Subject: Two-armed printing cell for composite parts

Hello,

We make composite parts in small runs and want to offer our customers a printing cell with two six-axis robot arms in one frame. One arm lays epoxy paste in a mould inside the frame. The other prints carbon-fibre-reinforced nylon on a 450 mm high crate on the floor just in front. We expect to sell 25 cells a year.

Each arm carries 10 kg, print head included, with its centre 150 mm ahead of the flange, and reaches 1,100 mm to the wrist. Tool faces follow ISO 9409-1-31.5-4-M5. Beads should land within 0.5 mm.

Moulds are up to 780 wide, 820 deep and 570 high, weigh 30 kg and sit on two 10 mm pins 600 apart. The nylon is 1.75 mm filament on 280 x 104 mm spools with a 52 mm bore, printed at 280 °C with a 0.4 mm carbon tow. The paste comes in throw-away cartridges of 22.6 mm bore and needs 10 bar through a 2 mm outlet.

Leaving aside the arms' swing, the cell should stand on 2.4 x 2.5 m, pass a 2.6 m high door on its own wheels, and weigh no more than 700 kg, because we also lift it by crane. It runs on 230 V single phase, 4 kW in all. The control cabinets stand beside it and are a separate order.

Carbon dust gets everywhere here, and we wipe down with wet cloths and spray, so the arms need IP54. We don't want arms bought complete: our technicians must be able to change a failed motor on site.

The works cost should stay under €60,000 a cell. You are a general machine builder, so please plan without steel moulds or dies, which we won't pay for, and with two fitters per cell.

Regards,
Head of Production Equipment

The designer's answer:

**What the two jobs ask of the arms**

The worst case is an arm held out straight and level with 10 kg, 150 mm ahead of the flange. I estimate an arm at 54 kg, of which 31 kg lie beyond the shoulder, with their centre 0.515 m from it. Holding torques against each axis's rated and peak values:

| Axis | Needed, N m | Rated / peak |
|---|---|---|
| A1 | 10 x 9.81 x 1.33 + 31 x 9.81 x 0.54 = 295 | 280 / 433 |
| A2 | 10 x 9.81 x 1.31 + 31 x 9.81 x 0.515 = 285 | 280 / 459 |
| A3 | 10 x 9.81 x 0.75 + 15 x 9.81 x 0.21 = 104 | 114 / 217 |
| A4, A5 | 10 x 9.81 x 0.23 = 23 | 29 / 50 and 28 / 50 |
| A6 | load centre up to 100 mm off the axis: 9.8 | 10 / 30 |

The brakes hold 4.5 x 100 = 450 N m on A1 and 4.5 x 120 = 540 N m on A2.

**Where two arms can stand and reach both jobs**

1. *Arms clamped sideways to posts.* Standing on the deck, an arm would have its shoulder at 650 mm, below the mould's rim at 820. Hung from a top beam, its shoulder would be 1.56 m from the crate's centre, while arm and head together span 1.5 m. On a post at 1,170 mm, the front arm's shoulder is 0.88 m from the crate. The rear arm sits at 1,400 mm and looks down into the mould.

2. *Three posts, 120° apart.* With four corner posts, the paste arm's shoulder would be 1.58 m from the far corner of the mould's rim. From a post in the middle of the back it is 1.16 m.

3. *Steel tube frame.* The base is welded from 100 x 100 x 5 tube with 60 x 100 stringers. Posts and beams are 100 x 75 x 5, joined by two triangular hub plates and by knee plates. M12 bolts pass through welded crush tubes, because their preload would pull the 5 mm walls in. The stretched front arm loads its post with about 520 N m. With both ends held rigidly, that tilts the post by 0.19 mrad, or 0.3 mm at the load.

4. *Aluminium work plate.* At 1,100 x 980 x 20 it weighs 58 kg. Steel would add 111 kg and take the estimated 620 kg past 700.

5. *Plates clamped round the post.* Four M12 ties per arm pass 2 mm beside its post, so the post needs only two pin holes for the mount. The pins carry the arm while the ties are loose, so two fitters with a hoist can mount it. At the front, 520 N m over 244 mm adds about 1.1 kN to each of two ties.

**Joints for a 0.5 mm bead**

6. *Strain wave reducers with crossed roller bearings.* A planetary gearbox with 3 arcminutes of play would move the wrist by 1 mm at full reach. Sizes are 32, 32, 25, 17, 17 and 14.

7. *Forks with support on both sides.* Shoulder and elbow have a reducer in one cheek and a ball bearing on a hollow trunnion in the other. The wrist also rests in both cheeks.

8. *Wrist motors in the forearm.* Two 1:1 toothed belts drive A5 and A6; mitre gears turn the A6 drive through the wrist. This keeps both 40 mm motors out of the wrist.

9. *Motors that slide out.* On A1 to A4 the shaft enters a floating Oldham coupling and isn't bonded. The A2 and A3 motors leave through the idle cheek once the trunnion is off.

**Fifty arms a year without dies**

10. *Links sand cast in A356, then milled.* An upper arm milled from solid would start as a 65 kg block, too dear for two arms in a €60,000 cell, and a die is ruled out. Walls are 5 to 8 mm, and the five moving links have 1.5° of draft. Pads and rings thicker than the wall get risers or chills.

11. *Covers printed in PA12.* Seven per arm close the openings through which motors and leads are fitted. Stops 1 mm high squeeze their 1.5 mm foam gaskets by a third. Lip seals and sealed bearings close the joints, and the mount plate shuts the open base.

**Leads and hoses**

12. Motor leads run inside the arm, through a fixed sleeve of 26 mm bore in A1, both trunnions and a 16 mm sleeve in A4. They are clamped ahead of a slack loop at each trunnion. Each head's cables run outside in a 34 mm hose; the front head's air lines and nylon feed tube hang free. Cabinet cables climb each arm post in split cleats, so they can be laid with their plugs on.

**Two heads on one chassis**

13. *Fibre head.* Separate feeders drive tow and nylon. A 19 N spring on a 2:1 crank pinches each strand with 38 N. A solenoid blade cuts the tow above the hot end. A 70 W heater melts the nylon, with a 320 °C thermal fuse in series.

14. *Paste head.* 10 bar on a 22.6 mm piston takes 401 N. With an estimated 100 N of seal drag, a 600 N electric cylinder suffices. An aluminium barrel backs the cartridge, and no paste touches it.

**Making**

- Tubes: sawn and drilled; base, crush tubes and lifting bosses welded.
- Flat plates: laser cut, then drilled, tapped or reamed.
- Six link castings per arm: sand cast, heat treated to T6, milled.
- Trunnions, cartridges, shafts, nozzle: turned and milled.
- Covers, brackets, cleats, board boxes: printed.
- Bought: motors, reducers, bearings, seals, belts, mitre gears, casters, feed motors, cylinder, pyrometer, connectors.

**Assembly and service**

1. Weld and coat the base; fit casters, tie plates and work plate.
2. Bolt the beams between the hub plates; raise the posts, lower this star between them and bolt on the knees; fit the spool hanger.
3. Build the wrist into the forearm, then fit belts, the A4 drive and the elbow.
4. Join base and column, then slide in upper arm and elbow, threading leads at each joint.
5. Close the covers, hang each arm on its pins and clamp it.
6. Zero the axes with a gauge in the reamed seats; fit heads and hoses.

**Check against the brief**

The model that follows lacks the changes that payload, end stops and the base's sealing still need. All three hold up its release, and so do the base and upper arm castings until X-rays show them sound.

- 10 kg per arm: missed for continuous holding at full stretch, by 5% on A1 and 2% on A2; within peak torque. The heads are estimated at 4 to 5 kg. Is 8.8 kg enough there (8.8 x 9.81 x 1.33 + 164 = 279 N m on A1, with the 31 kg still to be weighed)? If not, A1 and A2 need larger reducers, perhaps motors too, in larger castings.
- Reach 1,100 mm: met, 25 + 560 + 516 = 1,101.
- Tool face, mould pins, spool and cartridge: met, with four M5 on 31.5 mm, 10 mm pins 600 apart, 52 mm hubs and 224 mm between the sleeves for the 104 mm spool, and a 26 mm barrel round the 25.4 mm cartridge of 22.6 mm bore.
- Mould of 780 x 820 x 570 mm: it fits the work plate, which its 30 kg bend by 294 x 580³ / (48 x 70,000 x 653,000) = 0.03 mm; laying paste over its whole surface is to be tested.
- Crate: its far corner lies about 1.1 m from the front arm's shoulder, within the span of arm and head. But the head turns with its path, so its reach in every direction has to be worked out.
- Bead within 0.5 mm: to be tested. The front post alone may take 0.3 mm, and the reducers' wind-up and the wrist add to it. Before release, the total has to be worked out for the worst pose, and the controllers must correct the sag that repeats.
- Footprint of 2.4 x 2.5 m: met, about 2.14 x 2.20 m, or 2.23 m wide with the front hose.
- Door of 2,600 mm: met, 2,294 mm to the top of the lifting eyes.
- 700 kg: 620 kg estimated; to be weighed. A test lift on the three M20 eyes is still to be done.
- 230 V, 4 kW: to be tested. Each arm's motors add up to 3.1 kW, so the cabinets are ordered with a limit of 1.5 kW an arm. With two heads at up to 24 x 8 = 192 W each, that makes 3.4 kW; whether the arms keep their pace on it is to be seen.
- 280 °C: to be tested; I estimate 50 to 56 W of the 70.
- 10 bar: to be tested; it takes 501 of 600 N if the seals drag as estimated.
- IP54: to be tested. The base has no gaskets yet at its connector and mount plates; both joints need sealing.
- Motor change on site: to be tested. A1 to A4 are slow, because other motors' leads must first be drawn out of their hollow shafts or trunnions. Each motor takes its brake along, and the arm could then drop on the technician, so a 250 kg lever hoist and two 1 t round slings come with the cell. Before the A2 or A3 motor is unbolted, they take up the upper arm or the elbow, slung on bare casting: on the rear arm from the nearest top beam, on the front arm from a hoist overhead. If the arm points upward, it is first lowered on them to level with the brake released. At full stretch with 10 kg they take 285 / 0.3 = 950 N at the upper arm or 104 / 0.15 = 693 N at the elbow, and the lever hoist holds 2,450 N. For A5 and A6 the head comes off first. A1's motor leaves through the base's underside and A4's with the forearm, so for these the whole arm or the forearm must come off on a hoist.
- €60,000: not costed. Sand castings, printed covers and laser-cut plates serve it; the 12 arm motors and 12 reducers have to be priced first.
- Two fitters per cell: not shown; their hours are still to be planned.

Weak spots, all still open:

- The floor at the front end of a deep mould lies 1.45 m from the shoulder, where the paste head can hardly be tilted. The tilt needed there must be worked out; if it's out of reach, the head needs a longer nozzle.
- With a head on, A5 is held to ±100°, and A4 and A6 to half a turn. The paths for both jobs have to be planned within that.
- The end stops take drive torque, not a crash at full speed: missed. An arm could break past them and hit someone, so on A1 to A3 they must be sized to stop it at full speed with 10 kg, which may cost range. A1 alone brings at least 0.5 x (10 x 1.33² + 31 x 0.54²) x 5.24² = 366 J. The buffers, their travel and the castings behind them have to be worked out for that.
- The shortest fibre run is 86 mm, from blade to nozzle tip. Do your parts need shorter ones?
- Small voids are possible in the base and upper arm castings. Both carry the arm and could let it fall, so the first ones are X-rayed, and risers or chills are changed until they are sound.

design.py (build123d, millimetres) builds the pieces and their assembly, and ends with product, the parts list, where each made piece names the folder of its shop programs. Part 1 of 6:

FILE: design.py
"""Dual-arm composite printing cell: a three-post frame, two six-axis arms (10 kg, 1,100 mm) and two print heads."""

import math
from collections import defaultdict, namedtuple
from functools import cache

from build123d import *


# ---------------------------------------------------------------- Frame
TUBE, TUBE_WALL, TUBE_CORNER = 100, 5, 8
POST_DEPTH, STRINGER_WIDTH, CAP = 75, 60, 3
POST_RADIUS, POST_ANGLES, KNEE_TOP = 1080, (330, 90, 210), 2290  # right, rear, left
CASTER_HEIGHT, CASTER_HOLES = 130, 70
DECK = CASTER_HEIGHT + TUBE
RAIL_X = round(POST_RADIUS * math.cos(math.radians(30)))
CROSS_PITCH, STRINGER_X = 1010, 290
CROSS_MID = POST_RADIUS - CROSS_PITCH
RAIL_LENGTH, CROSS_LENGTH, STRINGER_LENGTH = 2 * CROSS_PITCH + TUBE, 2 * RAIL_X - TUBE, CROSS_PITCH - TUBE
CORNER_LEG, CORNER_WIDTH, CORNER_THICK, CORNER_HOLES = 230, 84, 6, (110, 190)
TEE_BAR, TEE_STEM, TEE_BAR_HOLES, TEE_STEM_HOLES = 280, (52, 180), (-110, 110), (90, 150)
SOLE, CHEEK_HEIGHT, JOINT_THICK, CHEEK_PLAY = (150, 130, 10), 110, 8, 0.5
POST_FOOT = DECK + SOLE[2]
BOLT_SQUARE, FOOT_BOLTS_Z, FOOT_HOLE = 56, 60, 25  # the hole between a post's foot bolts stays empty
CRUSH_TUBE, CRUSH_HOLE, WELD_CHAMFER = (18, 2), 18.25, 23  # a tube through both walls at each M12 bolt, welded and dressed flush
RIVET_NUTS = {6: (9, 14), 8: (11, 17), 10: (13, 19)}  # hole and length, where a screw ends in a tube's wall
BEAM_Z, BEAM_START, KNEE_REACH = 2135, 70, 125  # the knee's bolt groups lie this far from the corner
BEAM_END, POST_TOP = POST_RADIUS - TUBE / 2, BEAM_Z + TUBE / 2  # the knee plates stand above the post as two ears
HUB_RADIUS, HUB_TIP, HUB_THICK, HUB_HOLE, HUB_BOLTS = 330, 90, 10, 60, (140, 215, 290)
EYE_RADIUS, EYE_BOSS, EYE_SHANK = 980, (40, 35), 30  # DIN 580 M20; its collar seats with the tip clear of the beam
WORK_PLATE, WORK_SCREWS = (1100, 980, 20), (150, 450)
EDGE_BREAK = 0.5  # on both faces of the plates that are too large to tumble
DUCT, DUCT_Z, DUCT_SCREWS, DUCT_ACCESS = (40, 380, 2), 1950, 150, 11
# The cabinet's cables are laid, with their plugs on, up the back of each arm post in split cleats that grip them
POST_CABLES = {"earth": (4, -28), "motor": (18, -14), "data": (8, 9), "head": (12, 22)}  # diameter, and place across the cleat
POST_BACKS, POST_EARTH_AT = {"front": (90, 14), "rear": (0, 0)}, (-22, 560)  # the face, and the cleats' place across it
CLEAT, CLEAT_STEM, CLEAT_HEIGHT, CLEAT_SCREWS, CLEAT_GRIP, CLEAT_Z = (66, 36, 15), 24, 38, ((0, -10), (0, 10)), 0.4, (440, 940, 1620, 1930)
GLANDS, GLAND_HEIGHT, AIR_LINES = ((440, 180), (950, -90)), 26, ((6, 3), (4, -3))  # where the air lines enter and leave the right post; their diameters and places
MOUNT, MOUNT_THICK, BACK_THICK, TIE_PITCH, TIE_GAP = (280, 340), 20, 20, {"front": 244, "rear": 196}, 8  # the tie bolts' axes stand this close beside the post
TIE_BOLTS = {"front": (120, "Thick washer M12", 6), "rear": (140, "Washer M12", 2.5)}
DOWEL, POST_PINS, MOULD_PINS = (10, 24), ((-110, 0), (110, 0)), ((-300, 0), (300, 0))
HANGER_AT, HANGER_SPAN, HANGER_DROP, HANGER_TUBE, HANGER_BEND = 765, 284, 490, 18, 40
HANGER_PAD, HANGER_SCREWS = (100, 50, 30), 36
AXLE_D, AXLE_LENGTH, AXLE_SLEEVE = 12, 410, (25, 60)
HUB_FLANGE, AXLE_STUB, STAY_D, STAY_X, STAY_DROP, STAY_BEND = 4, (16, 1.5), 6, -122, 300, 50
TUBE_EYE, EYE_REACH, EYE_THREAD, COUPLER_HEIGHT = (12, 25), 17, 7, 15
# A spring of 16 N presses a washer and a felt on each reel; fixed faces set its length
FELT, FELT_SQUEEZE, BRAKE_WASHER, BRAKE_SPRING = 3, 0.3, 2.5, (16, 1.1, 4, 31)  # the spring's diameter, wire, coils and free length
SPOOL_D, SPOOL_WIDTH, SPOOL_BORE, SPOOL_SHIFT = 280, 104, 52, -34
BRAKE_ROOM, STUB_LENGTH = ((HANGER_SPAN - AXLE_SLEEVE[1] - SPOOL_WIDTH) / 2 - HUB_FLANGE + way * SPOOL_SHIFT for way in (1, -1))
BRAKE_SEATED = BRAKE_ROOM - BRAKE_WASHER - FELT + 2 * FELT_SQUEEZE
# The spool's spring lies in the left sleeve behind a plunger, which a screw in its cross hole keeps there when the axle is out
SPRING_POCKET, PLUNGER_D, FELT_D, KEEPER_AT, KEEPER_HOLE, AXLE_SCREW_AT = (16.5, 29), 16.2, 28, 25, 6, -15
PLUNGER_LENGTH = SPRING_POCKET[1] - BRAKE_SEATED + BRAKE_ROOM - FELT + FELT_SQUEEZE
MOULD, MOULD_AT = (780, 820, 570), (-25, 100)
CRATE, CRATE_RIM, CRATE_AT = (480, 540, 453), 3, (645, -1450)
PRINT, PRINT_AT = (140, 90, 118), (540, -1625)

# ---------------------------------------------------------------- Arm: axes
SHOULDER_OUT, SHOULDER_UP, UPPER_LENGTH, ELBOW_OFFSET, FOREARM_LENGTH, WRIST_LENGTH = 25, 400, 560, 35, 515, 80
RANGES = ((-170, 170), (-190, 45), (-120, 156), (-185, 185), (-120, 120), (-350, 350))
SPEEDS = (300, 225, 225, 381, 311, 492)
TORQUES = ((280, 433), (280, 459), (114, 217), (29, 50), (28, 50), (10, 30))  # rated and peak, N m: the lesser of what motor and reducer give
POSES = {"front": (-42, 18, -105, -45, -29, 85), "rear": (-23, -129, 128, -27, -67, -21)}
MOUNT_HEIGHTS = {"front": 1170, "rear": 1400}
MOUNT_SIDES = {"front": (POST_ANGLES[0], (0, -1, 0), POST_DEPTH, TUBE), "rear": (POST_ANGLES[1], (-1, 0, 0), TUBE, POST_DEPTH)}  # post, face, depth, width

# ---------------------------------------------------------------- Arm: skins
# A row: place along the link, low and high edge, half width along the joint's axis, fullness (0.55 round, 1 nearly square).
DRAFT = 1.5
COLUMN_ROWS = ((196, -94, 94, 94, 0.55), (245, -93, 97, 99, 0.62), (300, -79, 106, 113, 0.82), (355, -66, 113, 123, 0.96), (SHOULDER_UP, -65, 115, 125, 1))
UPPER_ROWS = ((0, -80, 80, 60, 1), (90, -69, 72, 60, 1), (200, -57, 60, 58, 0.92), (290, -55, 57, 66, 0.9), (380, -58, 60, 90, 0.95), (460, -65, 66, 104, 1), (UPPER_LENGTH, -70, 70, 106, 1))
ELBOW_ROWS = ((-98, 22, 52, 14, 0.7), (-94, 4, 68, 30, 0.8), (-74, -22, 82, 43, 0.92), (-40, -48, 89, 47, 1), (0, -62, 90, 48, 1), (60, -44, 89, 48, 0.9), (130, -19, 86, 49, 0.65), (210, -15, 85, 50, 0.55))
FOREARM_ROWS = ((211, -50, 50, 50, 0.55), (260, -50, 50, 53, 0.65), (310, -48, 48, 65, 0.95), (350, -47, 47, 69, 1), (440, -47, 47, 69, 1), (FOREARM_LENGTH, -50, 50, 69, 1))
WRIST_ROWS = ((0, -44, 44, 31, 1), (28, -41, 41, 32, 0.95), (48, -35, 35, 35, 0.58), (59, -35, 35, 35, 0.55))

# A forked link: its skin and wall; half the gap, the gap's floor (along, across) and its fillet; the reducer's seat,
# the covers' joint face, where the covers start, the sill under that end, the stations of their screws, and the reducer's side.
Fork = namedtuple("Fork", "rows wall gap floor fillet seat face start sill screws drive")
COLUMN = Fork(COLUMN_ROWS, 8, 64, ((285, -150), (285, 37), (202, 120), (202, 150)), 1.5, 76, 96, 272, 30, (310,), -1)
UPPER = Fork(UPPER_ROWS, 7, 52, ((320, -100), (432, 0), (404, 100)), 18, 60, 78, 378, 8, (410, 480), 1)
FOREARM = Fork(FOREARM_ROWS, 5, 36.5, ((440, -80), (440, 80)), 8, 37, 46, 300, 8, (316, 440), 1)
COVER_WALL, COVER_SEAT, GASKET_GAP, GASKET, COVER_STOP = 3, 4, 1, 1.5, 5.8  # stops at the screws leave the foam squeezed by a third
COVER_INSET, COVER_BOSS, COVER_HOLE, COVER_RECESS, COVER_ANGLES = 3.3, 10, 3.6, 7.5, (-90, -30, 30, 90)
COVER_ROOM = 0.5  # in the belt cover, round the A5 reducer's flange and each of its screw heads
CAST_BOSS, SILL_WALL = {3: 8.5, 4: 10}, 5  # the castings' bosses by thread, and their sills under the covers' ends: lean, so that the wall can feed them
# Where the column's skin runs out flat on the joint face, two arcs trim its covers' rims to a land of about 1 mm
COVER_TRIMS = {COLUMN: (((272, -38), (296, -50), (330, -57)), ((272, 52), (300, 79), (336, 100)))}

BASE_D, BASE_HEIGHT, BASE_WALL = 186, 200, 8
FOOT, FOOT_BOLTS, FOOT_PINS, FOOT_SLOT = (209, 207, 20), 150, ((0, -90), (0, 90)), 2
BOX_BACK, BOX_WIDTH, BOX_HEIGHT, BOX_FLOOR = -190, 130, 165, 4
PANEL, PANEL_Z, PANEL_WINDOW, PANEL_SCREWS = (116, 140, 4), 82, (88, 112), (102, 126)
MOTOR_SOCKET_AT, DATA_SOCKET_AT, CONVERTER_HOLES, EARTH_AT = (0, -22), (0, 30), (68, 40, 0, 30), (20, 1)
LUG_REACH, LUG_BARREL, EARTH_BOSS, EARTH_STOCK, EARTH_SEAT = 14, 6, (20, 14), 1.5, (12, 10)
GAUGE_SEAT = (3, 3)  # reamed
COLUMN_FOOT, COLUMN_POCKET, COLUMN_DECK = 202, 150, 248
STOP_RADIUS, STOP_SWEEP, STOP_GROOVE, STOP_NOSE = 84, 171.5, (12, 12), (13, 9, 13.6)
DOG_RADIUS, DOG_POCKET, DOG_SWEEP, PLUG_SWEEP = 79, (20, 12), 9, 16
BUFFERS = {COLUMN: (-70, 85), UPPER: (-26, 42), FOREARM: (-11, 11)}  # across each fork's floor, just beyond the axis's range
UPPER_HUB, ELBOW_HUB = (140, 62), (110, 50)  # diameter, half width
RECESS, HUB_STOCK, RING_STOCK = 2, 3, 5
RING_WEBS = {COLUMN: 35}  # from this far short of the axis a web joins each bearing ring to the rim, so that no thin sand stands between them
ELBOW_BACK, ELBOW_NOSE, CARRIER_D, CARRIER_RING, CARRIER_SPIGOT, NOSE_WAY, NOSE_SEAM = -70, 203, 100, 12, (92, 5), 82, 0.3
# The carrier's four screws lean out toward their heads, so that a straight driver passes the casting
CARRIER_CIRCLE, CARRIER_LEAN, CARRIER_GRIP, CARRIER_THREAD, CARRIER_PIN = 78, 25, 10, 11.5, (10, -39)
SCREW_POCKET, SCREW_SPOT, SCREW_LUG = 10, (6, 1.5), (30, 33.5, 12)  # the counterbore; the spot face and its depth; a lug's width, inner radius and length
ROLL_SOCKET_AT, ROLL_SOCKET, ROLL_SOCKET_EAR, ROLL_SOCKET_SCREWS = (-58, 60), (25, 10, 12), 2.5, ((-7, 12), (7, 12))  # the A4 motor's leads end under the elbow's cover
ELBOW_COVER_SCREWS = ((-30, -10), (30, -10), (-30, 69), (30, 69))
FOREARM_FOOT, FOREARM_POCKET, FOREARM_DECK, WRIST_BOSS = 216, 88, 245, (94, 30)
WRIST_HALF, WRIST_STEP, WRIST_NOSE, WRIST_BORE, WRIST_WALL, NOSE_BORE = 28, 49, 56, 56, 7, 24
BELT_CENTRES, MOTOR_FACE = {1: 110, -1: 162.5}, 38  # A5 on the drive side, A6 on the other
MOTOR_PLATE, MOTOR_PLATE_SCREWS, MOTOR_POCKET, MOTOR_LEDGE = (44, 69, 3), (24, 60), (50, 70), 27
PULLEY_TEETH, BELT_PITCH, PULLEY_WIDTH, PULLEY_FLANGE, PULLEY_AT = 20, 5, 12.5, (35, 1.5), 51.5
PULLEY_GROOVE = (2.2, 1.65, 6, 0.48)  # HTD 5M: depth, radius, flare of the flanks, tip radius
PULLEY_D, BELT_WIDTH = round(PULLEY_TEETH * BELT_PITCH / math.pi - 1.14, 1), 9  # HTD 5M
CARTRIDGE_D, CARTRIDGE_FLANGE, CARTRIDGE_CIRCLE, CARTRIDGE_ENDS, CARTRIDGE_GRIP = 72, 7.5, 64, (21, 50), 4
WRIST_BEARING, WRIST_BEARING_AT, WRIST_SHOULDER, PULLER_POCKETS = (50, 80, 10), 36, 55, (10, 46)  # 16010 in the idle cheek; the pockets' diameter and circle
MITRE_TEETH, MITRE_DISTANCE = 20, 20  # module 1
INPUT_BEARING, INPUT_BEARING_AT = (12, 28, 8), 32.6  # 6001, behind the driven mitre gear
# Tool flange to ISO 9409-1-31.5-4-M5.
FLANGE_CIRCLE, FLANGE_SPIGOT, FLANGE_RECESS, FLANGE_DISC, FLANGE_HEIGHT, FLANGE_D = 31.5, 40, 20, 4, 10, 57
DIAMOND_PIN, PIN_COLLAR, COLLAR_SEAT = (5, 5, 5.5), (6.5, 1.5), (7, 1.6)  # its diameter, nose and shank; the collar lies trapped under the tool face
SEAL_RING = (72, 2, 3.2)  # carries the A6 seal: its outside, the depth of its pilot, and its holes
LEAD, SEAL_SHOULDER = 0.5, (1.5, 1)  # lead-in chamfer; height and thickness of the shoulder that a seal is pressed against
# Play on the diameter: of a pilot, of a flange that its bearing centres, of a keyed hub, of a bearing's floating outer ring, and of that in the wrist fork.
FIT, FLOAT, HUB_PLAY, SLIP, CLOSE_SLIP = 0.04, 0.2, 0.03, 0.02, 0.01
PRESS, LIGHT_PRESS, SEAL_GRIP = 0.02, 0.008, 0.2  # grip of pins and large bearings, of small bearings, and of rubber

# ---------------------------------------------------------------- Arm: drives
# A reducer stands on its output face. flange: diameter, thickness, bolt circle, thread, screws; output: diameter, bolt circle, thread, screws.
Reducer = namedtuple("Reducer", "size length flange_d flange_t flange_circle flange_m bolts out_d out_circle out_m out_bolts spigot_d spigot_t hub_d cup")
SIZE_32 = Reducer(32, 38, 142, 22, 132, 5, 12, 110, 100, 5, 16, 100, 8, 45, 35)
SIZE_25 = Reducer(25, 30, 110, 18, 102, 4, 12, 85, 77, 4, 16, 80, 5, 38, 28)
SIZE_17 = Reducer(17, 22, 80, 11, 74, 3, 8, 60, 48, 3, 12, 56, 3, 32, 20.5)
SIZE_14 = Reducer(14, 14, 70, 7, 64, 3, 6, 54, 47, 3, 6, 46, 15, 15, 24)  # 29 long; half of its cup lies in the wrist
Motor = namedtuple("Motor", "name title square corner flange length spigot circle m shaft_d shaft_l bore brake resolver sleeve grams")
BASE_MOTOR = Motor("A1", "hollow-shaft AC servo motor 1200 W 3.8 N m with resolver and 24 V brake 4.5 N m", 80, 102, 8, 86, 70, 90, 5, 36, 35, 29, (62, 22), (52, 16), 28, (2250, 750, 460, 140))
SHOULDER_MOTOR = Motor("A2", "AC servo motor 1000 W 3.2 N m with resolver and 24 V brake 4.5 N m", 80, 102, 8, 72, 70, 90, 5, 19, 35, 0, (62, 22), (44, 16), 0, (1900, 820, 480, 130))
ELBOW_MOTOR = Motor("A3", "AC servo motor 400 W 1.27 N m with resolver and 24 V brake 1.9 N m", 60, 80, 6, 52, 50, 70, 4, 14, 30, 0, (46, 18), (34, 14), 0, (800, 340, 210, 70))
ROLL_MOTOR = Motor("A4", "hollow-shaft AC servo motor 200 W 0.64 N m with resolver, 24 V brake 1.3 N m and flying leads", 60, 78, 6, 52, 56, 70, 4, 25, 31, 19, (46, 18), (40, 14), 18, (720, 260, 180, 70))
WRIST_MOTOR = Motor("Wrist", "AC servo motor 150 W 0.48 N m with resolver and 24 V brake 0.5 N m", 40, 54, 5, 52, 30, 46, 3, 8, 25, 0, (34, 17), (28, 11), 0, (350, 140, 110, 40))
REDUCERS, RATIOS = (SIZE_32, SIZE_32, SIZE_25, SIZE_17, SIZE_17, SIZE_14), (100, 120, 120, 80, 80, 80)
MOTORS = (BASE_MOTOR, SHOULDER_MOTOR, ELBOW_MOTOR, ROLL_MOTOR, WRIST_MOTOR, WRIST_MOTOR)
REDUCER_GRAMS = {32: (1800, 1100, 130, 750), 25: (850, 520, 70, 390), 17: (300, 230, 20, 110), 14: (215, 100, 5, 85)}
HUB_WALL = {32: 12, 25: 10, 17: 8}  # between a reducer's output face and its screw heads
SEAL_BORE = {32: 120, 25: 93, 17: 67, 14: 59}
SEALS = {"A1 lip seal": (110, COLUMN_POCKET, 6), "A2 lip seal": (110, SEAL_BORE[32], 6), "A3 lip seal": (85, SEAL_BORE[25], 5),
         "A4 lip seal": (60, FOREARM_POCKET, 4), "A5 lip seal": (60, SEAL_BORE[17], 4), "A5 wiper": (CARTRIDGE_D, WRIST_BEARING[1], 4), "A6 lip seal": (54, SEAL_BORE[14], 4)}
SUPPORT, END_FLOAT = {32: (90, 115, 13), 25: (70, 90, 10)}, 0.4  # ball bearings 6818 and 6814 on the idle cheeks' trunnions
KEYS = {8: (2, 1.0), 14: (5, 2.3), 19: (6, 2.8)}  # DIN 6885: width, depth in the hub
SHAFT_FLAT = 1  # the hollow shafts drive by two flats of this depth
# On A1 to A4 the motor drives the wave generator through the reducer's Oldham coupling, so their axes may lie this far apart.
COUPLING_FLOAT, COUPLING_STACK = 0.3, (0.16, 0.6, 0.7)  # where hub and slider start and the slider ends, as shares of the reducer's length
COUPLING_GRAMS = ((55, 15), (145, 35), (85, 20), (16, 4))  # hub and slider
PITCH = {3: 0.5, 4: 0.7, 5: 0.8, 6: 1, 8: 1.25, 10: 1.5, 12: 1.75, 20: 2.5}
CLEAR = {3: 3.4, 4: 4.5, 5: 5.5, 6: 6.6, 8: 9, 10: 11, 12: 13.5}
# A power lead is a loom of loose ETFE cores in open braid: three phases and earth (1.0 mm2 for A1 and A2, 0.75 for A3, 0.5 for the wrist)
# and a brake pair of 0.25. A resolver lead is three screened pairs of 0.14 mm2, the links' earth wire 4 mm2.
POWER_LEADS, THIN_LEAD, LEAD_BEND = (7, 7, 6, 5, 5, 5), 4, 3.1  # bend radius in diameters
LARGE_PLUG, SMALL_PLUG, PLUG_HEIGHT = (14, 10), (10, 7), 10  # six poles, 600 V: 4.2 pitch for 13 A lasting, 3.0 pitch for 8.5 A
SADDLE, SADDLE_GRIP, SADDLE_BAR, SADDLE_SCREWS = (8, 46, 26.4), 0.4, 3, ((0, -19), (0, 19))  # grips the leads ahead of their slack loop

# ---------------------------------------------------------------- Hose guides
HOSE_D, CLAMP_D, CLAMP_LENGTH, CLAMP_HEIGHT, CLAMP_SCREWS, CLAMP_FOOT = 34, 52, 34, 38, 33, 5.5
HOSE_PITCH, HOSE_RIB = 5, 0.5
BRACKET_THICK, BRACKET_LEG, SHOULDER_CLAMP, ELBOW_CLAMP = 6, 30, (345, 205), (445, 122)  # along the link, out from its middle
PILLAR_D, PILLAR_STUD, PILLAR_RELIEF, PILLAR_TOP, PILLAR_FLATS = 8, 7, 1.3, 6.2, (7, 6)

# ---------------------------------------------------------------- Heads: x leaves the flange, the nozzle points to -z
CHASSIS, END_THICK, SIDE_THICK = (235, 130, 180), 10, 5
CHASSIS_SCREWS, TOOL_HOLES, TOOL_WINDOW, HEAD_EARTH_AT = (-75, 0, 75), (80, 140), (96, 118), (20, 72)
SIDE_EAR, SIDE_WINDOW, SIDE_CROSS = ((185, 150), (125, 150), (70, 118)), (76, 59), (121, 14)
HEAD_CLAMPS, HEAD_CLAMP_TILT = ((108, 88), (155, 108)), 23
GUIDE_PATH, GUIDE_D, GUIDE_LUGS = ((150, 25), (185, -62), (112, -62)), 28, ((183, 0), (135, -83))
BOARD_BOX, BOX_WALL, LID_THICK, BOX_SCREWS = (190, 156, 42), 2.5, 1.5, (178, 144)
BOARD, BOARD_HOLES, BOARD_LIFT = (140, 100, 1.6), (130, 90), 9
# Each lead is plugged in with the lid off, and drops in its slit grommet into an open notch of the box's wall
NOTCH, GROMMET_LIP, GROMMETS = 10, 1.5, {"Large grommet": 5, "Small grommet": 3, "Blind grommet": 0}
BOBBIN, BOBBIN_COLLAR, BOBBIN_AT, BOBBIN_EYE_AT = (90, 28, AXLE_D + 0.3, 2, 5), (20, 3), (SIDE_CROSS[0], 0), (152, 80)  # inside the fibre head
BOARD_SOCKETS = {"J1": (-60, 22), "J2": (-48, 28), "J3": (60, -14), "J4": (60, 4), "J5": (60, -31), "J6": (48, -32), "J7": (48, -20), "J8": (48, 14), "J9": (48, 28), "J10": (60, 25)}
BOX_LEADS = {"supply": ("J1", -62, 1), "bus": ("J2", -46, 1), "motor 1": ("J3", 26, 1), "encoder 1": ("J10", 42, 1), "encoder 2": ("J10", 58, 1), "motor 2": ("J4", 74, 1),
             "heater": ("J5", 58, -1), "fan": ("J6", 42, -1), "cutter": ("J7", 26, -1), "Pt1000": ("J8", 10, -1), "pyrometer": ("J9", -6, -1)}  # socket, the notch's place, top or bottom wall
HEAD_LEADS = {"front": dict.fromkeys(BOX_LEADS, 3) | {"supply": 5, "bus": 5}, "rear": {"supply": 5, "bus": 5, "motor 2": 5, "encoder 2": 3}}
TOOL_X, SPACER_LENGTH, FEEDER_THICK = 290, 42, 6
FEEDER_X = CHASSIS[0] + SPACER_LENGTH
FEEDER_OUTLINE = ((-48, 135), (-48, -80), (-22, -82), (-22, -125), (32, -125), (48, -100), (48, 135))
POLYMER_Y, WHEEL_LENGTH, ROLLER_D, ROLLER_AT = 16, 16, 13, 15.1  # the fibre runs at y = 0
Feed = namedtuple("Feed", "y z side wheel strand")  # where a strand is pinched, the side and diameter of its wheel, and its own diameter
FEEDS = {"fibre": Feed(0, -35, -1, 16.4, 0.4), "polymer": Feed(POLYMER_Y, 20, 1, 14, 1.75)}
# Each pinch roller rides on a bell crank, whose spring of 19 N presses it on the strand with 38 N
LEVER_LIFT, LEVER_THICK, LEVER_WIDTH, LEVER_PLAY, LEVER_OPENS, PIVOT_D = 11, 3, 10, 0.4, 2, 5
SPRING_D, SPRING_WIRE, SPRING_COILS, SPRING_FREE, SPRING_TAB = 7, 0.8, 9, 31, (3.5, 5)
AIR_LINE_Y, CLIP_HEIGHT, AIR_CLIPS, RECOIL = 54, 4.3, ((43, 95), (43, -50)), (64, 14, 6)  # diameter, pitch and turns of the air lines' spiral
NEMA_HOLES, NEMA_PILOT, FEED_MOTOR_LENGTH, ENCODER = 31, 22, 38, (38, 20)  # NEMA 17
SINK_Y, SINK_Z, SINK_DEPTH, SINK_SCREWS = (-24, 30), (-125, -85), 22, ((8, -91), (8, -114))
SINK_SLOTS, SINK_SLOT, FAN_HOLES, CUTTER_Z, CUTTER_STROKE = (-96, -102, -108, -114), (3, 8), 32, -101, 3
BLOCK_Y, BLOCK_Z, BLOCK_DEPTH, CHANNEL_Z = (-14, 24), (-168, -140), 20, -154
HEATER_AT, SENSOR_AT, FUSE_AT, BREAK_TOP, NOZZLE_TIP = (-8.5, -159), (9, -162.5), (18.5, -161.5), -112, -185
CARTRIDGES = {"Heater cartridge": (HEATER_AT, 6), "Temperature sensor": (SENSOR_AT, 3), "Thermal fuse": (FUSE_AT, 4)}
BREAK_BORE, BREAK_NECK, FUNNEL, NEEDLE = 2, 3.8, 3.6, (1.9, 0.6, 1.6)  # the needle's outside, bore and funnel
NEEDLE_TOP, NEEDLE_TIP = BREAK_TOP - (FUNNEL - BREAK_BORE) / 2, NOZZLE_TIP + 3.5
OUTLET, OUTLET_ROUND, NOZZLE_FACE, NOZZLE_CHAMBER = 1, 0.75, 4, 3
BLADE_D, BLADE_PLAY, BLADE_LENGTH, SOLENOID, SOLENOID_NOSE = 4, 0.02, 12, (32, 50), 9
DIE_D, DIE_ENDS, DIE_HOLES, DIE_FLAT, DIE_SCREW = 8, (-10, 7), (0.8, 2.2, 3.5), 3, (4.8, CUTTER_Z)  # the cutting hole, its funnel, and the relief below
INLET, INLET_Z, INLET_SCREWS = (14, 50, 20), 120, ((-10, 120), (26, 120))
STEADY, STEADY_SCREWS = (14, 24, 8), ((8, -7.5), (24, -7.5))
# Pyrometer and air jet aim at the bead just behind the nozzle's face; the arm steers the head so that its X runs along the path
BEAD_AT, PYROMETER_LEAN, PYROMETER_FOCUS, PYROMETER = (TOOL_X - 4, 0, NOZZLE_TIP), 45, 70, (28, 38, 18)  # its body's diameter and length, and its M18 thread's length
PYROMETER_HOLDER, PYROMETER_HOLE, PYROMETER_SCREWS, PYROMETER_SLOT = (38, 2, 2), 18.2, ((-12, -78), (12, -78)), (9.5, 4.5)  # width, thickness and bend radius; the slots set the aim
AIR_JET, JET_TOP, JET_KNEES, JET_GAP, JET_CLIP = (4, 0.5, 12), -62, (-104, (258, 28, -148)), 25, (43, -90)  # diameter, wall and bend radius
RAM_X, BARREL_D, BARREL_BORE, BARREL_Z, BARREL_THREAD = 295, 40, 26, (-135, 135), (33, 2, 14)
CONE_TIP, CYLINDER_TOP, PISTON_Z, PISTON_LENGTH, RAM_TRAVEL = -208, 470, 0, 28, (-100, 80)
BARREL_CONE, BARREL_CLAMP_THICK, CAP_END, CAP_BORES = (22, 27), 20, -192, (19, 10, -141)
# The paste stays in a throw-away cartridge with its own piston and a 1/4 NPT nozzle; the barrel and its cap only back it up.
PASTE_TUBE, PASTE_NECK, PASTE_THREAD, WIPER_LENGTH = (25.4, 22.6, 241.5), (18, 13), (13.7, 1.41, 11), 18
BARREL_VENT, ROD_STUD, PUSHER_NOSE, PUSHER_RELIEF, CONE_FLATS, CLAMP_SEAT = (2, 100), 16, (10, 12), (7.7, 3), 36, BARREL_D + 0.1


# ================================================================ Features
def level(origin, z, x):
    return Plane(origin, x_dir=x, z_dir=z)


def facing(side, x=0, z=0):
    """The plane across a Y axis at x, z that looks to +Y (side 1) or -Y (side -1)."""
    return level((x, 0, z), (0, side, 0), (1, 0, 0))


def across(x=0, z=0, way=1):
    """The plane across an X axis at height z."""
    return level((x, 0, z), (way, 0, 0), (0, way, 0))


def circle_of(d, count, start=None):
    start = 180 / count if start is None else start
    return [(d / 2 * math.cos(a), d / 2 * math.sin(a)) for a in (math.radians(start + 360 * k / count) for k in range(count))]


def square_of(w, h=None, x=0, y=0):
    return [(x + i * w / 2, y + j * (h or w) / 2) for i in (-1, 1) for j in (-1, 1)]


CENTRE = ((0, 0),)


def turned(profile, at=Plane.XY, mode=Mode.ADD):
    """Revolves (radius, height) points about the plane's normal."""
    with BuildSketch(level(at.origin, -at.y_dir, at.x_dir)) as section:
        Polygon(*profile, align=None)
    revolve(section.sketch, Axis(at.origin, at.z_dir), mode=mode)


def disc(d, z0, z1, spots=CENTRE, at=Plane.XY, mode=Mode.ADD):
    with BuildSketch(at.offset(z0)) as plan:
        with Locations(*spots):
            Circle(d / 2)
    extrude(plan.sketch, z1 - z0, mode=mode)


def bore(d, z0, z1, spots=CENTRE, at=Plane.XY):
    disc(d, z0, z1, spots, at, Mode.SUBTRACT)


def seat(d, floor, mouth, at=Plane.XY):
    """A bore with a shoulder to stop on and a lead-in at its mouth."""
    turned([(0, floor), (d / 2, floor), (d / 2, mouth - LEAD), (d / 2 + LEAD, mouth), (0, mouth)], at, Mode.SUBTRACT)


def tap(m, mouth, depth, spots=CENTRE, at=Plane.XY):
    """Blind tapped holes, drilled three pitches deeper than the thread."""
    bore(m, mouth - depth, mouth, spots, at)
    bore(m - PITCH[m], mouth - depth - 3 * PITCH[m], mouth, spots, at)


def drilled(d, floor, mouth, at=Plane.XY):
    """A blind hole with its drill's point."""
    turned([(0, floor - 0.3 * d), (d / 2, floor), (d / 2, mouth), (0, mouth)], at, Mode.SUBTRACT)


def slab(w, h, z0, z1, r=0, spots=CENTRE, at=Plane.XY, mode=Mode.ADD, taper=0):
    with BuildSketch(at.offset(z0)) as plan:
        with Locations(*spots):
            RectangleRounded(w, h, r) if r else Rectangle(w, h)
    extrude(plan.sketch, z1 - z0, taper=taper, mode=mode)


def pocket(w, h, z0, z1, r=0, spots=CENTRE, at=Plane.XY):
    slab(w, h, z0, z1, r, spots, at, Mode.SUBTRACT)


def plate(corners, z0, z1, r=0, at=Plane.XY, mode=Mode.ADD):
    with BuildSketch(at.offset(z0)) as plan:
        Polygon(*corners, align=None)
        if r:
            fillet(plan.vertices(), r)
    extrude(plan.sketch, z1 - z0, dir=at.z_dir, mode=mode)


def block(x, y, z, mode=Mode.ADD):
    slab(x[1] - x[0], abs(y[1] - y[0]), *z, spots=[(sum(x) / 2, sum(y) / 2)], mode=mode)


def box_tube(w, h, z0, z1, at=Plane.XY, wall=TUBE_WALL, corner=TUBE_CORNER):
    slab(w, h, z0, z1, corner, at=at)
    pocket(w - 2 * wall, h - 2 * wall, z0, z1, corner - wall, at=at)


def break_edges(blank):
    """Chamfers what is cut so far on both faces of a plate."""
    levels = blank.edges().group_by(Axis.Z)
    chamfer(levels[0] + levels[-1], EDGE_BREAK)


def key(d, z0, z1):
    width, depth = KEYS[d]
    block((d / 2 - 1.5, d / 2 + depth - 0.2), (-width / 2, width / 2), (z0, z1))


def output_spots(unit):
    """Sixteen screws leave room for the corners of the motor's flange, twelve for the shaft of A6."""
    if unit.out_bolts == 16:
        return [spot for k, spot in enumerate(circle_of(unit.out_circle, 20)) if k % 5 != 2]
    if unit.out_bolts == 12:
        return [spot for k, spot in enumerate(circle_of(unit.out_circle, 14, 0)) if k % 7]
    return circle_of(unit.out_circle, unit.out_bolts)


def flange_spots(unit, drive=True):
    """A trunnion takes every second screw."""
    return circle_of(unit.flange_circle, unit.bolts)[::1 if drive else 2]


def keyed_bore(d, z0, z1):
    width, depth = KEYS[d]
    bore(d + HUB_PLAY, z0, z1)
    block((0, d / 2 + depth), (-width / 2, width / 2), (z0, z1), Mode.SUBTRACT)


# ================================================================ Sculpted skins
def even(rows, barrels, count=24):
    """Rows at even steps, on curves that never overshoot the given ones and run level into a barrel."""
    steps = [math.hypot(b[0] - a[0], max(abs(v - u) for u, v in zip(a[1:4], b[1:4]))) for a, b in zip(rows, rows[1:])]
    rates = [[(v - u) / h for u, v in zip(a, b)] for a, b, h in zip(rows, rows[1:], steps)]
    ends = [[rate[0], 0, 0, 0, 0] if barrel else rate for rate, barrel in zip((rates[0], rates[-1]), barrels)]
    slopes = [ends[0], *([2 * p * q / (p + q) if p * q > 0 else 0 for p, q in zip(a, b)] for a, b in zip(rates, rates[1:])), ends[1]]
    out = []
    for i in range(count):
        s, k = i * sum(steps) / (count - 1), 0
        while k < len(steps) - 1 and s > steps[k]:
            s, k = s - steps[k], k + 1
        t, h = min(s / steps[k], 1), steps[k]
        out.append(tuple((1 + 2 * t) * (1 - t) ** 2 * a + t * (1 - t) ** 2 * h * p + t * t * (3 - 2 * t) * b + t * t * (t - 1) * h * q
                         for a, b, p, q in zip(rows[k], rows[k + 1], slopes[k], slopes[k + 1])))
    return out


def quarters(row):
    """The four curves of a row's section; they lean in from the parting, y = 0, by the draft."""
    x, low, high, wide, full = row
    mid, half, lean = (low + high) / 2, (high - low) / 2, math.tan(math.radians(DRAFT)) * full * wide
    curve = [(0, half), (full * wide, half - lean), (wide, full * (half - lean)), (wide, 0)]
    return [Edge.make_bezier(*[(x, sy * y, mid + sz * z) for y, z in curve[::sy * sz]]) for sy, sz in ((1, 1), (1, -1), (-1, -1), (-1, 1))]


def half_height(row, y):
    """Half the height of a row's section at y."""
    curve = quarters(row)[0]
    return min((curve @ (k / 400) for k in range(401)), key=lambda p: abs(p.Y - y)).Z - (row[1] + row[2]) / 2


@cache
def skin(rows, barrels=(False, False)):
    """A smooth solid along X through the rows; a barrel closes an end round a joint's Y axis."""
    stations = even(rows, barrels)
    trunk = Solid.make_loft([Wire(quarters(row)) for row in stations])
    faces = [face for face in trunk.faces() if face.bounding_box().size.X > 1]
    for row, barrel, way in zip((stations[0], stations[-1]), barrels, (-1, 1)):
        edges, axis = quarters(row), Axis((row[0], 0, (row[1] + row[2]) / 2), (0, way, 0))
        faces += [Face.revolve(edges[k], 180, axis) for k in (0, 3)] if barrel else [Face(Wire(edges))]
    return Solid(Shell(faces)).fix()


def inset(rows, wall):
    return tuple((x, low + wall, high - wall, wide - wall, full) for x, low, high, wide, full in rows)


def fork_skin(fork, wall=0):
    return skin(inset(fork.rows, wall), (fork is UPPER, True))


def fork_axis(fork, side):
    x, low, high = fork.rows[-1][:3]
    return facing(side, x, (low + high) / 2)


@cache
def fork_gap(fork, grow=0):
    """The space between a fork's cheeks, grown by a wall where it bounds the room inside."""
    far = fork.rows[-1][0] + 150
    with BuildPart() as gap:
        with BuildSketch(Plane.XZ) as side:
            Polygon(*[(x - 1.3 * grow, z) for x, z in fork.floor], (far, fork.floor[-1][1]), (far, fork.floor[0][1]), align=None)
            if len(fork.floor) > 2:
                fillet(side.vertices().sort_by_distance((*fork.floor[1], 0))[0], 30 - grow)
        extrude(amount=fork.gap + grow, both=True)
        cheeks = gap.faces().filter_by(Axis.Y).edges()
        fillet([e for e in cheeks if e.center().X < far - 1 and fork.floor[0][1] + 1 < e.center().Z < fork.floor[:3][-1][1] - 1], fork.fillet + grow)
    return gap.part


@cache
def cover_screws(fork):
    """(x, z) of a side cover's screws, just inside its outline."""
    def reach(row):
        return half_height(row, fork.face + COVER_SEAT) - COVER_INSET

    stations, spots = even(fork.rows, (fork is UPPER, True), 400), []
    for x in fork.screws:
        row = min(stations, key=lambda r: abs(r[0] - x))
        spots += [(x, round((row[1] + row[2]) / 2 + way * reach(row), 1)) for way in (-1, 1)]
    hub, radius = fork_axis(fork, 1).origin, round(reach(fork.rows[-1]), 1)
    return spots + [(hub.X + radius * math.cos(math.radians(a)), hub.Z + radius * math.sin(math.radians(a))) for a in COVER_ANGLES]


def bracket_legs(fork, side):
    """The four places on a drive cover where a hose bracket's pillars stand in for its screws."""
    spots = cover_screws(fork)
    return [*spots[:2], spots[-2], spots[-3]] if side == fork.drive and fork is not FOREARM else []


def plain_screws(fork, side):
    return [spot for spot in cover_screws(fork) if spot not in bracket_legs(fork, side)]


# Each link that holds a motor or its leads has an earth screw on a bare seat under a cover; the lug points along the plane's Y
EARTH_PLANES = {COLUMN: level((320, COLUMN.gap + EARTH_BOSS[1], -40), (0, 1, 0), (-1, 0, 0)),
                UPPER: level((478, -UPPER.gap - EARTH_BOSS[1], -36), (0, -1, 0), (1, 0, 0)),
                ELBOW_ROWS: level((ELBOW_BACK, -31, 30), (-1, 0, 0), (0, 0, 1)),
                FOREARM: level((354, MOTOR_FACE, -33), (0, 1, 0), (0, 0, -1))}


def earth_boss(link, stock=EARTH_STOCK):
    bore(EARTH_BOSS[0], -EARTH_BOSS[1], stock, at=EARTH_PLANES[link])


def earth_seat(link):
    with BuildSketch(EARTH_PLANES[link]) as plan:
        with Locations((0, EARTH_SEAT[0] / 2)):
            SlotCenterToCenter(*EARTH_SEAT, rotation=90)
    extrude(plan.sketch, 2, mode=Mode.SUBTRACT)
    tap(4, 0, 8, at=EARTH_PLANES[link])


@cache
def gauge_planes(piece):
    """Mastering: a reamed seat on each side of every joint takes a two-pin gauge at A2 = -90 and the other axes at 0. On A6 its second pin finds the flange's pin hole."""
    def radial(x, y, z, way):
        return level((x, y, round(z, 1)), way, (1, 0, 0))

    slant = circle_of(2, 4)[0]
    return {"Base": [across(BASE_D / 2, BASE_HEIGHT - 8)],
            "Column": [radial(222, 0, 95, (0, 0, 1)), radial(SHOULDER_UP, -70, SHOULDER_OUT + half_height(COLUMN_ROWS[-1], 70), (0, 0, 1))],
            "Upper arm": [radial(0, 25, -half_height(UPPER_ROWS[0], 25), (0, 0, -1)), radial(UPPER_LENGTH, 58, -half_height(UPPER_ROWS[-1], 58), (0, 0, -1))],
            "Elbow housing": [radial(0, 20, 14 - half_height(ELBOW_ROWS[4], 20), (0, 0, -1))],
            "Forearm carrier": [level((0, 0, RECESS - CARRIER_RING / 2), (*slant, 0), (0, 0, 1)).offset(CARRIER_D / 2)],
            "Forearm": [radial(FOREARM_DECK - 5, 0, 0, (0, *slant)).offset(51.5), radial(FOREARM_LENGTH, WRIST_BOSS[1] + 3.2, WRIST_BOSS[0] / 2, (0, 0, 1))],
            "Wrist body": [radial(0, 12, half_height(WRIST_ROWS[0], 12), (0, 0, 1)), radial((WRIST_STEP + WRIST_NOSE) / 2, WRIST_ROWS[-1][3], 0, (0, 1, 0))]}[piece]


def gauge_seats(piece):
    for at in gauge_planes(piece):
        bore(GAUGE_SEAT[0], -GAUGE_SEAT[1], 1.5, at=at)


def sided(spots, side):
    """(x, z) places as seen on a facing plane."""
    return [(x, -side * z) for x, z in spots]


def cover_zone(fork, side, x, y, mode):
    block((x, fork.rows[-1][0] + 150), (side * y, side * 200), (-200, 200), mode)


@cache
def fork_room(fork, unit):
    """The hollow of a forked link, less the cheeks' seats, the screw bosses and the sill at the covers' start."""
    with BuildPart() as room:
        add(fork_skin(fork, fork.wall))
        add(fork_gap(fork, fork.wall), mode=Mode.SUBTRACT)
        for side in (1, -1):
            if unit:
                bore(unit.flange_d + 12, fork.gap, fork.seat + RING_STOCK, at=fork_axis(fork, side))
            if fork in RING_WEBS:
                block((fork.rows[-1][0] - RING_WEBS[fork], fork.rows[-1][0] + 150), (side * fork.gap, side * (fork.seat + RING_STOCK)), (-200, 200), Mode.SUBTRACT)
            for m, spots in ((3, plain_screws(fork, side)), (4, bracket_legs(fork, side))):
                if spots:
                    bore(CAST_BOSS[m], fork.face - 12, fork.face + 40, sided(spots, side), facing(side))
            block((fork.start - SILL_WALL, fork.start + fork.sill), (side * (fork.face - SILL_WALL), side * 200), (-200, 200), Mode.SUBTRACT)
        earth_boss(fork)
    return room.part


def fork_casting(fork, room):
    add(fork_skin(fork))
    add(fork_gap(fork), mode=Mode.SUBTRACT)
    for side in (1, -1):
        cover_zone(fork, side, fork.start, fork.face, Mode.SUBTRACT)
    add(room, mode=Mode.SUBTRACT)
    for side in (1, -1):
        tap(3, fork.face, 7, sided(plain_screws(fork, side), side), facing(side))
        if legs := bracket_legs(fork, side):
            tap(4, fork.face, PILLAR_STUD + 1.2, sided(legs, side), facing(side))
    earth_seat(fork)


def seal_seat(d, inner, mouth, at):
    """A through bore with a shoulder for the seal at its inner end."""
    seat(d, inner + SEAL_SHOULDER[1], mouth, at)
    bore(d - 2 * SEAL_SHOULDER[0], inner, mouth, at=at)


def cheek_seat(fork, unit, side, inner):
    """The pocket, seal bore and tapped circle that take a reducer's flange or a trunnion from outside."""
    at = fork_axis(fork, side)
    if fork is FOREARM:
        seat(unit.flange_d, fork.seat, fork.face, at)
    else:
        bore(unit.flange_d, fork.seat, fork.seat + 4, at=at)
        bore(unit.flange_d + 2, fork.seat + 4, fork.face, at=at)
    (seal_seat if side == fork.drive else seat)(SEAL_BORE[unit.size], inner, fork.seat, at)
    bore(unit.flange_m, inner, fork.seat, flange_spots(unit, side == fork.drive), at)


def output_wall(unit, motor, face, at):
    """A wall with the reducer's output in a recess outside and the motor's spigot and screws inside."""
    inner = face - RECESS - HUB_WALL[unit.size]
    seat(unit.out_d, face - RECESS, face, at)
    bore(unit.out_d + 1, inner - HUB_STOCK, inner, at=at)
    bore(motor.spigot, inner, face, at=at)
    bore(CLEAR[unit.out_m], inner, face, output_spots(unit), at)
    bore(motor.m, inner, face, circle_of(motor.circle, 4), at)


def hub_bosses(unit, hub):
    """Takes the drive wall and the bearing ring of an inner link's hub out of its room."""
    bore(hub[0] - 8, hub[1] - RECESS - HUB_WALL[unit.size] - HUB_STOCK, hub[1], at=facing(1))
    bore(hub[0] - 8, hub[1] - SUPPORT[unit.size][2] - 4, hub[1], at=facing(-1))


def hub_seats(unit, motor, hub):
    _, outer, width = SUPPORT[unit.size]
    output_wall(unit, motor, hub[1], facing(1))
    seat(outer + SLIP, hub[1] - width, hub[1], facing(-1))  # a slip fit: the bearing finds its place, and comes out with its trunnion
    bore(unit.out_d + 1, hub[1] - width - 4, hub[1], at=facing(-1))


def hub_barrel(hub, stock=0):
    """The drafted barrel round an inner link's joint."""
    radius, half = hub[0] / 2, hub[1] + stock
    lean = half * math.tan(math.radians(DRAFT))
    turned([(0, -half), (radius + 2 - lean, -half), (radius + 2, 0), (radius + 2 - lean, half), (0, half)], facing(1))


def skirt_seat(unit, foot, face, deck, seal):
    """The pocket in a link's foot that hides a reducer, with its pilot and tapped circle."""
    at = across(way=-1)
    seat(seal[1], -foot - seal[2], -foot, at)
    bore(seal[1] - 2 * SEAL_SHOULDER[0], -face, -foot, at=at)
    seat(unit.spigot_d, -deck, -face, at)
    tap(unit.flange_m, -face, 1.5 * unit.flange_m + 1.5, circle_of(unit.flange_circle, unit.bolts), at)


# ================================================================ Arm: castings
A1_FACE = BASE_HEIGHT - RECESS
A4_FACE = ELBOW_NOSE + CARRIER_RING - RECESS
PANEL_PLANE = across(BOX_BACK, PANEL_Z, -1)


def base_shape(wall, bottom, top):
    """The drafted drum and connector box, less a wall."""
    lean = math.tan(math.radians(1.1))
    radius = BASE_D / 2 - wall
    turned([(0, bottom), (radius + (BASE_HEIGHT - bottom) * lean, bottom), (radius + (BASE_HEIGHT - top) * lean, top), (0, top)])
    back = BOX_BACK - 6 + 1.5 * wall + bottom * lean
    slab(-back, BOX_WIDTH - 2 * wall - 2 * bottom * lean, bottom, BOX_HEIGHT - wall, 10 - bottom * lean, [(back / 2, 0)], taper=1.1)


@cache
def base_blank(stock=0):
    with BuildPart() as blank:
        base_shape(0, -stock, BASE_HEIGHT + stock)
        fillet(blank.faces().filter_by(Axis.Z).sort_by(Axis.Z)[1].edges().filter_by(lambda e: e.length < 30 or e.geom_type == GeomType.LINE), 5)
        slab(FOOT[0], FOOT[1], -stock, FOOT[2], 24, taper=1.5)
    return blank.part


@cache
def base_room():
    with BuildPart() as room:
        base_shape(BASE_WALL, -10, A1_FACE - HUB_WALL[32] - HUB_STOCK)
        bore(18, -10, FOOT[2], FOOT_PINS)
        bore(12, -15, 0, square_of(*PANEL_SCREWS), PANEL_PLANE)
        block((BOX_BACK - 10, -FOOT[0] / 2 - 10), (-BOX_WIDTH, BOX_WIDTH), (-10, BOX_FLOOR), Mode.SUBTRACT)
    return room.part


def foot_slot():
    """The second pin only clocks the foot."""
    with BuildSketch() as slot:
        with Locations(FOOT_PINS[1]):
            SlotCenterToCenter(FOOT_SLOT, 6, rotation=90)
    return slot.sketch

def make_base():
    with BuildPart() as base:
        add(base_blank())
        add(base_room(), mode=Mode.SUBTRACT)
        pocket(300, 300, 0, 20, at=PANEL_PLANE)
        pocket(*PANEL_WINDOW, -16, 0, 10, at=PANEL_PLANE)
        tap(4, 0, 7, square_of(*PANEL_SCREWS), PANEL_PLANE)
        output_wall(SIZE_32, BASE_MOTOR, BASE_HEIGHT, Plane.XY)
        with BuildSketch(Plane.XY.offset(BASE_HEIGHT)):
            SlotArc(Edge.make_circle(DOG_RADIUS, start_angle=180 - PLUG_SWEEP, end_angle=180 + PLUG_SWEEP), DOG_POCKET[0])
        extrude(amount=DOG_POCKET[1], dir=(0, 0, -1), mode=Mode.SUBTRACT)
        gauge_seats("Base")
        bore(CLEAR[10], 0, FOOT[2], square_of(FOOT_BOLTS))
        bore(6, 0, 10, FOOT_PINS[:1])
        extrude(foot_slot(), 10, mode=Mode.SUBTRACT)
    return base.part


def make_stop_dog():
    """Stops axis 1: its foot lies in the base between two polyurethane plugs, its nose in the column's groove, which shuts it in. z = 0 is the base's deck."""
    (width, depth), (length, thick, height) = DOG_POCKET, STOP_NOSE
    with BuildPart() as dog:
        with BuildSketch(Plane.XY.offset(-depth)):
            Circle(DOG_RADIUS + width / 2 - FLOAT)
            Circle(DOG_RADIUS - width / 2 + FLOAT, mode=Mode.SUBTRACT)
            Polygon((0, 0), *swung([(BASE_D, 0)], (-DOG_SWEEP, DOG_SWEEP)), align=None, mode=Mode.INTERSECT)
        extrude(amount=depth + 1)
        with BuildSketch():
            with Locations((STOP_RADIUS, 0)):
                SlotOverall(length, thick, rotation=90)
        extrude(amount=height)
    return dog.part


def buffer_planes(fork):
    planes = []
    for z in BUFFERS[fork]:
        (x0, z0), (x1, z1) = next(pair for pair in zip(fork.floor, fork.floor[1:]) if z < pair[1][1])
        planes.append(level((x0 + (x1 - x0) * (z - z0) / (z1 - z0), 0, z), (z1 - z0, 0, x0 - x1), (0, 1, 0)))
    return planes


@cache
def column_room():
    with BuildPart() as room:
        add(fork_room(COLUMN, SIZE_32))
        bore(400, 0, COLUMN_DECK, at=across())
    return room.part


def make_column():
    """X runs along axis 1, Z forward."""
    with BuildPart() as column:
        fork_casting(COLUMN, column_room())
        bore(400, 0, COLUMN_FOOT, at=across())
        skirt_seat(SIZE_32, COLUMN_FOOT, A1_FACE + SIZE_32.length, COLUMN_DECK, SEALS["A1 lip seal"])
        for side in (1, -1):
            cheek_seat(COLUMN, SIZE_32, side, COLUMN.gap)
        # The base's stop dog runs in this groove and stops axis 1 at its ends.
        with BuildSketch(across(COLUMN_FOOT)):
            SlotArc(Edge.make_circle(STOP_RADIUS, start_angle=-90 - STOP_SWEEP, end_angle=-90 + STOP_SWEEP), STOP_GROOVE[0])
        extrude(amount=STOP_GROOVE[1], dir=(1, 0, 0), mode=Mode.SUBTRACT)
        bore(4, -12, 0, at=buffer_planes(COLUMN)[0])
        tap(4, 0, 7, at=buffer_planes(COLUMN)[1])
        gauge_seats("Column")
    return column.part


@cache
def upper_room():
    with BuildPart() as room:
        add(fork_room(UPPER, SIZE_25))
        hub_bosses(SIZE_32, UPPER_HUB)
    return room.part


def make_upper_arm():
    with BuildPart() as arm:
        hub_barrel(UPPER_HUB)
        fork_casting(UPPER, upper_room())
        hub_seats(SIZE_32, SHOULDER_MOTOR, UPPER_HUB)
        for side in (1, -1):
            cheek_seat(UPPER, SIZE_25, side, UPPER.gap)
        for at in buffer_planes(UPPER):
            bore(4, -12, 0, at=at)
        gauge_seats("Upper arm")
    return arm.part


@cache
def elbow_room():
    with BuildPart() as room:
        add(skin(inset(ELBOW_ROWS[2:], 5.5)))
        hub_bosses(SIZE_25, ELBOW_HUB)
        bore(COVER_BOSS, ELBOW_BACK - 10, ELBOW_BACK + 12, ELBOW_COVER_SCREWS, across())
        earth_boss(ELBOW_ROWS, 10)
        neck, (width, inner, length), ramp = NOSE_WAY / 2, SCREW_LUG, 40
        rise = ramp * math.tan(math.radians(CARRIER_LEAN))
        turned([(neck, -6), (neck + rise, -6 - ramp), (neck + rise, 20), (neck, 20)], CARRIER_SEAT, Mode.SUBTRACT)
        for y, z in CARRIER_SCREWS:  # a lug under each screw
            side = level(CARRIER_SEAT.origin, (0, -z, y), (1, 0, 0))
            plate([(20, inner), (-length, inner), (-length - ramp, inner + rise), (20, inner + rise)], -width / 2, width / 2, at=side, mode=Mode.SUBTRACT)
        pocket(ROLL_SOCKET[0], 24, -10, 0, 4, [(0, ROLL_SOCKET[1] / 2 + 14)], ROLL_SOCKET_SEAT)
    return room.part


CARRIER_SEAT, ROLL_SOCKET_SEAT = across(ELBOW_NOSE - CARRIER_SPIGOT[1], ELBOW_OFFSET), across(*ROLL_SOCKET_AT, -1)
CARRIER_SCREWS = circle_of(CARRIER_CIRCLE, 4, 0)


def carrier_screws(joint):
    """Where each screw crosses the joint face, whose plane looks toward the forearm; the screws' planes look toward their heads."""
    return [Plane(joint.location * Rot(0, 0, 90 * k) * Pos(CARRIER_CIRCLE / 2, 0) * Rot(0, 180 - CARRIER_LEAN, 0)) for k in range(len(CARRIER_SCREWS))]


def make_elbow_housing():
    with BuildPart() as elbow:
        add(skin(ELBOW_ROWS))
        hub_barrel(ELBOW_HUB)
        block((ELBOW_BACK, ELBOW_NOSE - NOSE_SEAM), (-100, 100), (-100, 100), Mode.INTERSECT)
        add(elbow_room(), mode=Mode.SUBTRACT)
        hub_seats(SIZE_25, ELBOW_MOTOR, ELBOW_HUB)
        seat(CARRIER_SPIGOT[0], 0, CARRIER_SPIGOT[1] - NOSE_SEAM, CARRIER_SEAT)
        bore(5 + SLIP, -7, 0, [CARRIER_PIN], CARRIER_SEAT)
        for at in carrier_screws(CARRIER_SEAT):
            bore(CLEAR[5], -2, CARRIER_GRIP, at=at)
            bore(SCREW_POCKET, CARRIER_GRIP, 60, at=at)
            pocket(SCREW_POCKET, SCREW_POCKET, CARRIER_GRIP, 60, 0, [(-SCREW_POCKET / 2, 0)], at)  # open outward, so no feather edge stays
        tap(3, 0, 6.5, ROLL_SOCKET_SCREWS, ROLL_SOCKET_SEAT)
        tap(3, -ELBOW_BACK, 7, ELBOW_COVER_SCREWS, across(way=-1))
        tap(4, 0, 8, at=EARTH_PLANES[ELBOW_ROWS])
        gauge_seats("Elbow housing")
    return elbow.part


def wrist_motor_plane(side):
    return facing(side, FOREARM_LENGTH - BELT_CENTRES[side])


@cache
def forearm_room():
    with BuildPart() as room:
        add(fork_room(FOREARM, None))
        block((FOREARM_DECK, FOREARM.floor[0][0] - 8), (-100, 100), (-100, 100), Mode.INTERSECT)
        for side in (1, -1):  # ledges for the motor plates
            pocket(MOTOR_PLATE[0] - 6, 30, MOTOR_FACE - 10, MOTOR_FACE + 2, 0, [(0, way * (MOTOR_LEDGE + 15)) for way in (-1, 1)], wrist_motor_plane(side))
    return room.part


def make_forearm():
    with BuildPart() as forearm:
        fork_casting(FOREARM, forearm_room())
        bore(400, 0, FOREARM_FOOT, at=across())
        skirt_seat(SIZE_17, FOREARM_FOOT, A4_FACE + SIZE_17.length, FOREARM_DECK, SEALS["A4 lip seal"])
        for side in (1, -1):
            disc(WRIST_BOSS[0], WRIST_BOSS[1], FOREARM.gap, at=fork_axis(FOREARM, side))
            pocket(*MOTOR_POCKET, MOTOR_FACE, FOREARM.face, 6.5, at=wrist_motor_plane(side))
            tap(3, MOTOR_FACE, 6, square_of(*MOTOR_PLATE_SCREWS), wrist_motor_plane(side))
        cheek_seat(FOREARM, SIZE_17, 1, WRIST_BOSS[1])
        seal_seat(WRIST_BEARING[1] + CLOSE_SLIP, WRIST_BOSS[1], FOREARM.face, fork_axis(FOREARM, -1))
        for at in buffer_planes(FOREARM):
            bore(4, -12, 0, at=at)
        gauge_seats("Forearm")
    return forearm.part


def make_wrist_body():
    with BuildPart() as wrist:
        add(skin(WRIST_ROWS, (True, False)))
        bore(200, WRIST_NOSE, 100, at=across())
        for side in (1, -1):
            block((-60, WRIST_STEP), (side * WRIST_HALF, side * 60), (-60, 60), Mode.SUBTRACT)
        seat(SIZE_17.out_d, WRIST_HALF - RECESS, WRIST_HALF, facing(1))
        bore(CLEAR[3], 0, WRIST_HALF, output_spots(SIZE_17), facing(1))
        seat(WRIST_BORE, RECESS + WRIST_WALL - WRIST_HALF, WRIST_HALF, facing(-1))
        tap(3, WRIST_HALF, 7, circle_of(CARTRIDGE_CIRCLE, 4), facing(-1))
        seat(SIZE_14.spigot_d, WRIST_NOSE - SIZE_14.spigot_t - 1, WRIST_NOSE, across())
        bore(NOSE_BORE, 0, WRIST_NOSE, at=across())
        tap(3, WRIST_NOSE, 6, circle_of(SIZE_14.flange_circle, SIZE_14.bolts), across())
        seat(INPUT_BEARING[1] + SLIP, INPUT_BEARING_AT - END_FLOAT, WRIST_NOSE - SIZE_14.spigot_t - 1, across())
        gauge_seats("Wrist body")
    return wrist.part


# ================================================================ Arm: covers and gaskets
@cache
def side_cover(fork, side):
    spots, at, rim = sided(plain_screws(fork, side), side), facing(side), fork.face + GASKET_GAP
    legs = sided(bracket_legs(fork, side), side)
    with BuildPart() as hollow:
        add(fork_skin(fork, COVER_WALL))
        cover_zone(fork, side, fork.start + GASKET_GAP + COVER_WALL, fork.face - 2, Mode.INTERSECT)
        bore(COVER_BOSS + 1, 0, 200, spots + legs, at)
    with BuildPart() as cover:
        add(fork_skin(fork))
        cover_zone(fork, side, fork.start + GASKET_GAP, rim, Mode.INTERSECT)
        add(hollow.part, mode=Mode.SUBTRACT)
        for arc in COVER_TRIMS.get(fork, ()):
            with BuildSketch(Plane.XZ):
                with BuildLine():
                    ThreePointArc(*arc)
                    Polyline(arc[-1], (arc[0][0], arc[-1][1]), arc[0])
                make_face()
            extrude(amount=200, both=True, mode=Mode.SUBTRACT)
        disc(COVER_STOP, fork.face, rim, spots, at)
        if fork is FOREARM:  # the reducer's flange and screws stand above the joint face
            hub, flange = fork_axis(fork, side), fork.seat + SIZE_17.flange_t + COVER_ROOM
            bore(SIZE_17.flange_d + 2 * COVER_ROOM, fork.face, flange, at=hub)
            bore(CAP_HEADS[SIZE_17.flange_m][0] + 2 * COVER_ROOM, fork.face, flange + SIZE_17.flange_m, flange_spots(SIZE_17), hub)
        bore(COVER_HOLE, 0, 200, spots, at)
        bore(COVER_RECESS, fork.face + COVER_SEAT, 200, spots, at)
        if legs:
            disc(PILLAR_D, rim, fork.face + COVER_SEAT, legs, at)  # a full ring under each pillar's shoulder
            bore(COVER_STOP + 0.3, 0, 200, legs, at)
            bore(PILLAR_D + 0.5, fork.face + COVER_SEAT, 200, legs, at)
    return cover.part


def gasket_under(cover, way):
    """A gasket of the cover's joint face, drawn at its free thickness."""
    face = cover.faces().filter_by(Axis((0, 0, 0), way)).sort_by(SortBy.AREA)[-1]
    with BuildPart() as gasket:
        extrude(face.moved(Location(Vector(way) * (GASKET_GAP - GASKET) / 2)), GASKET, dir=way)
    return gasket.part


def make_column_drive_cover():
    return side_cover(COLUMN, -1)


def make_column_idle_cover():
    return side_cover(COLUMN, 1)


def make_upper_arm_drive_cover():
    return side_cover(UPPER, 1)
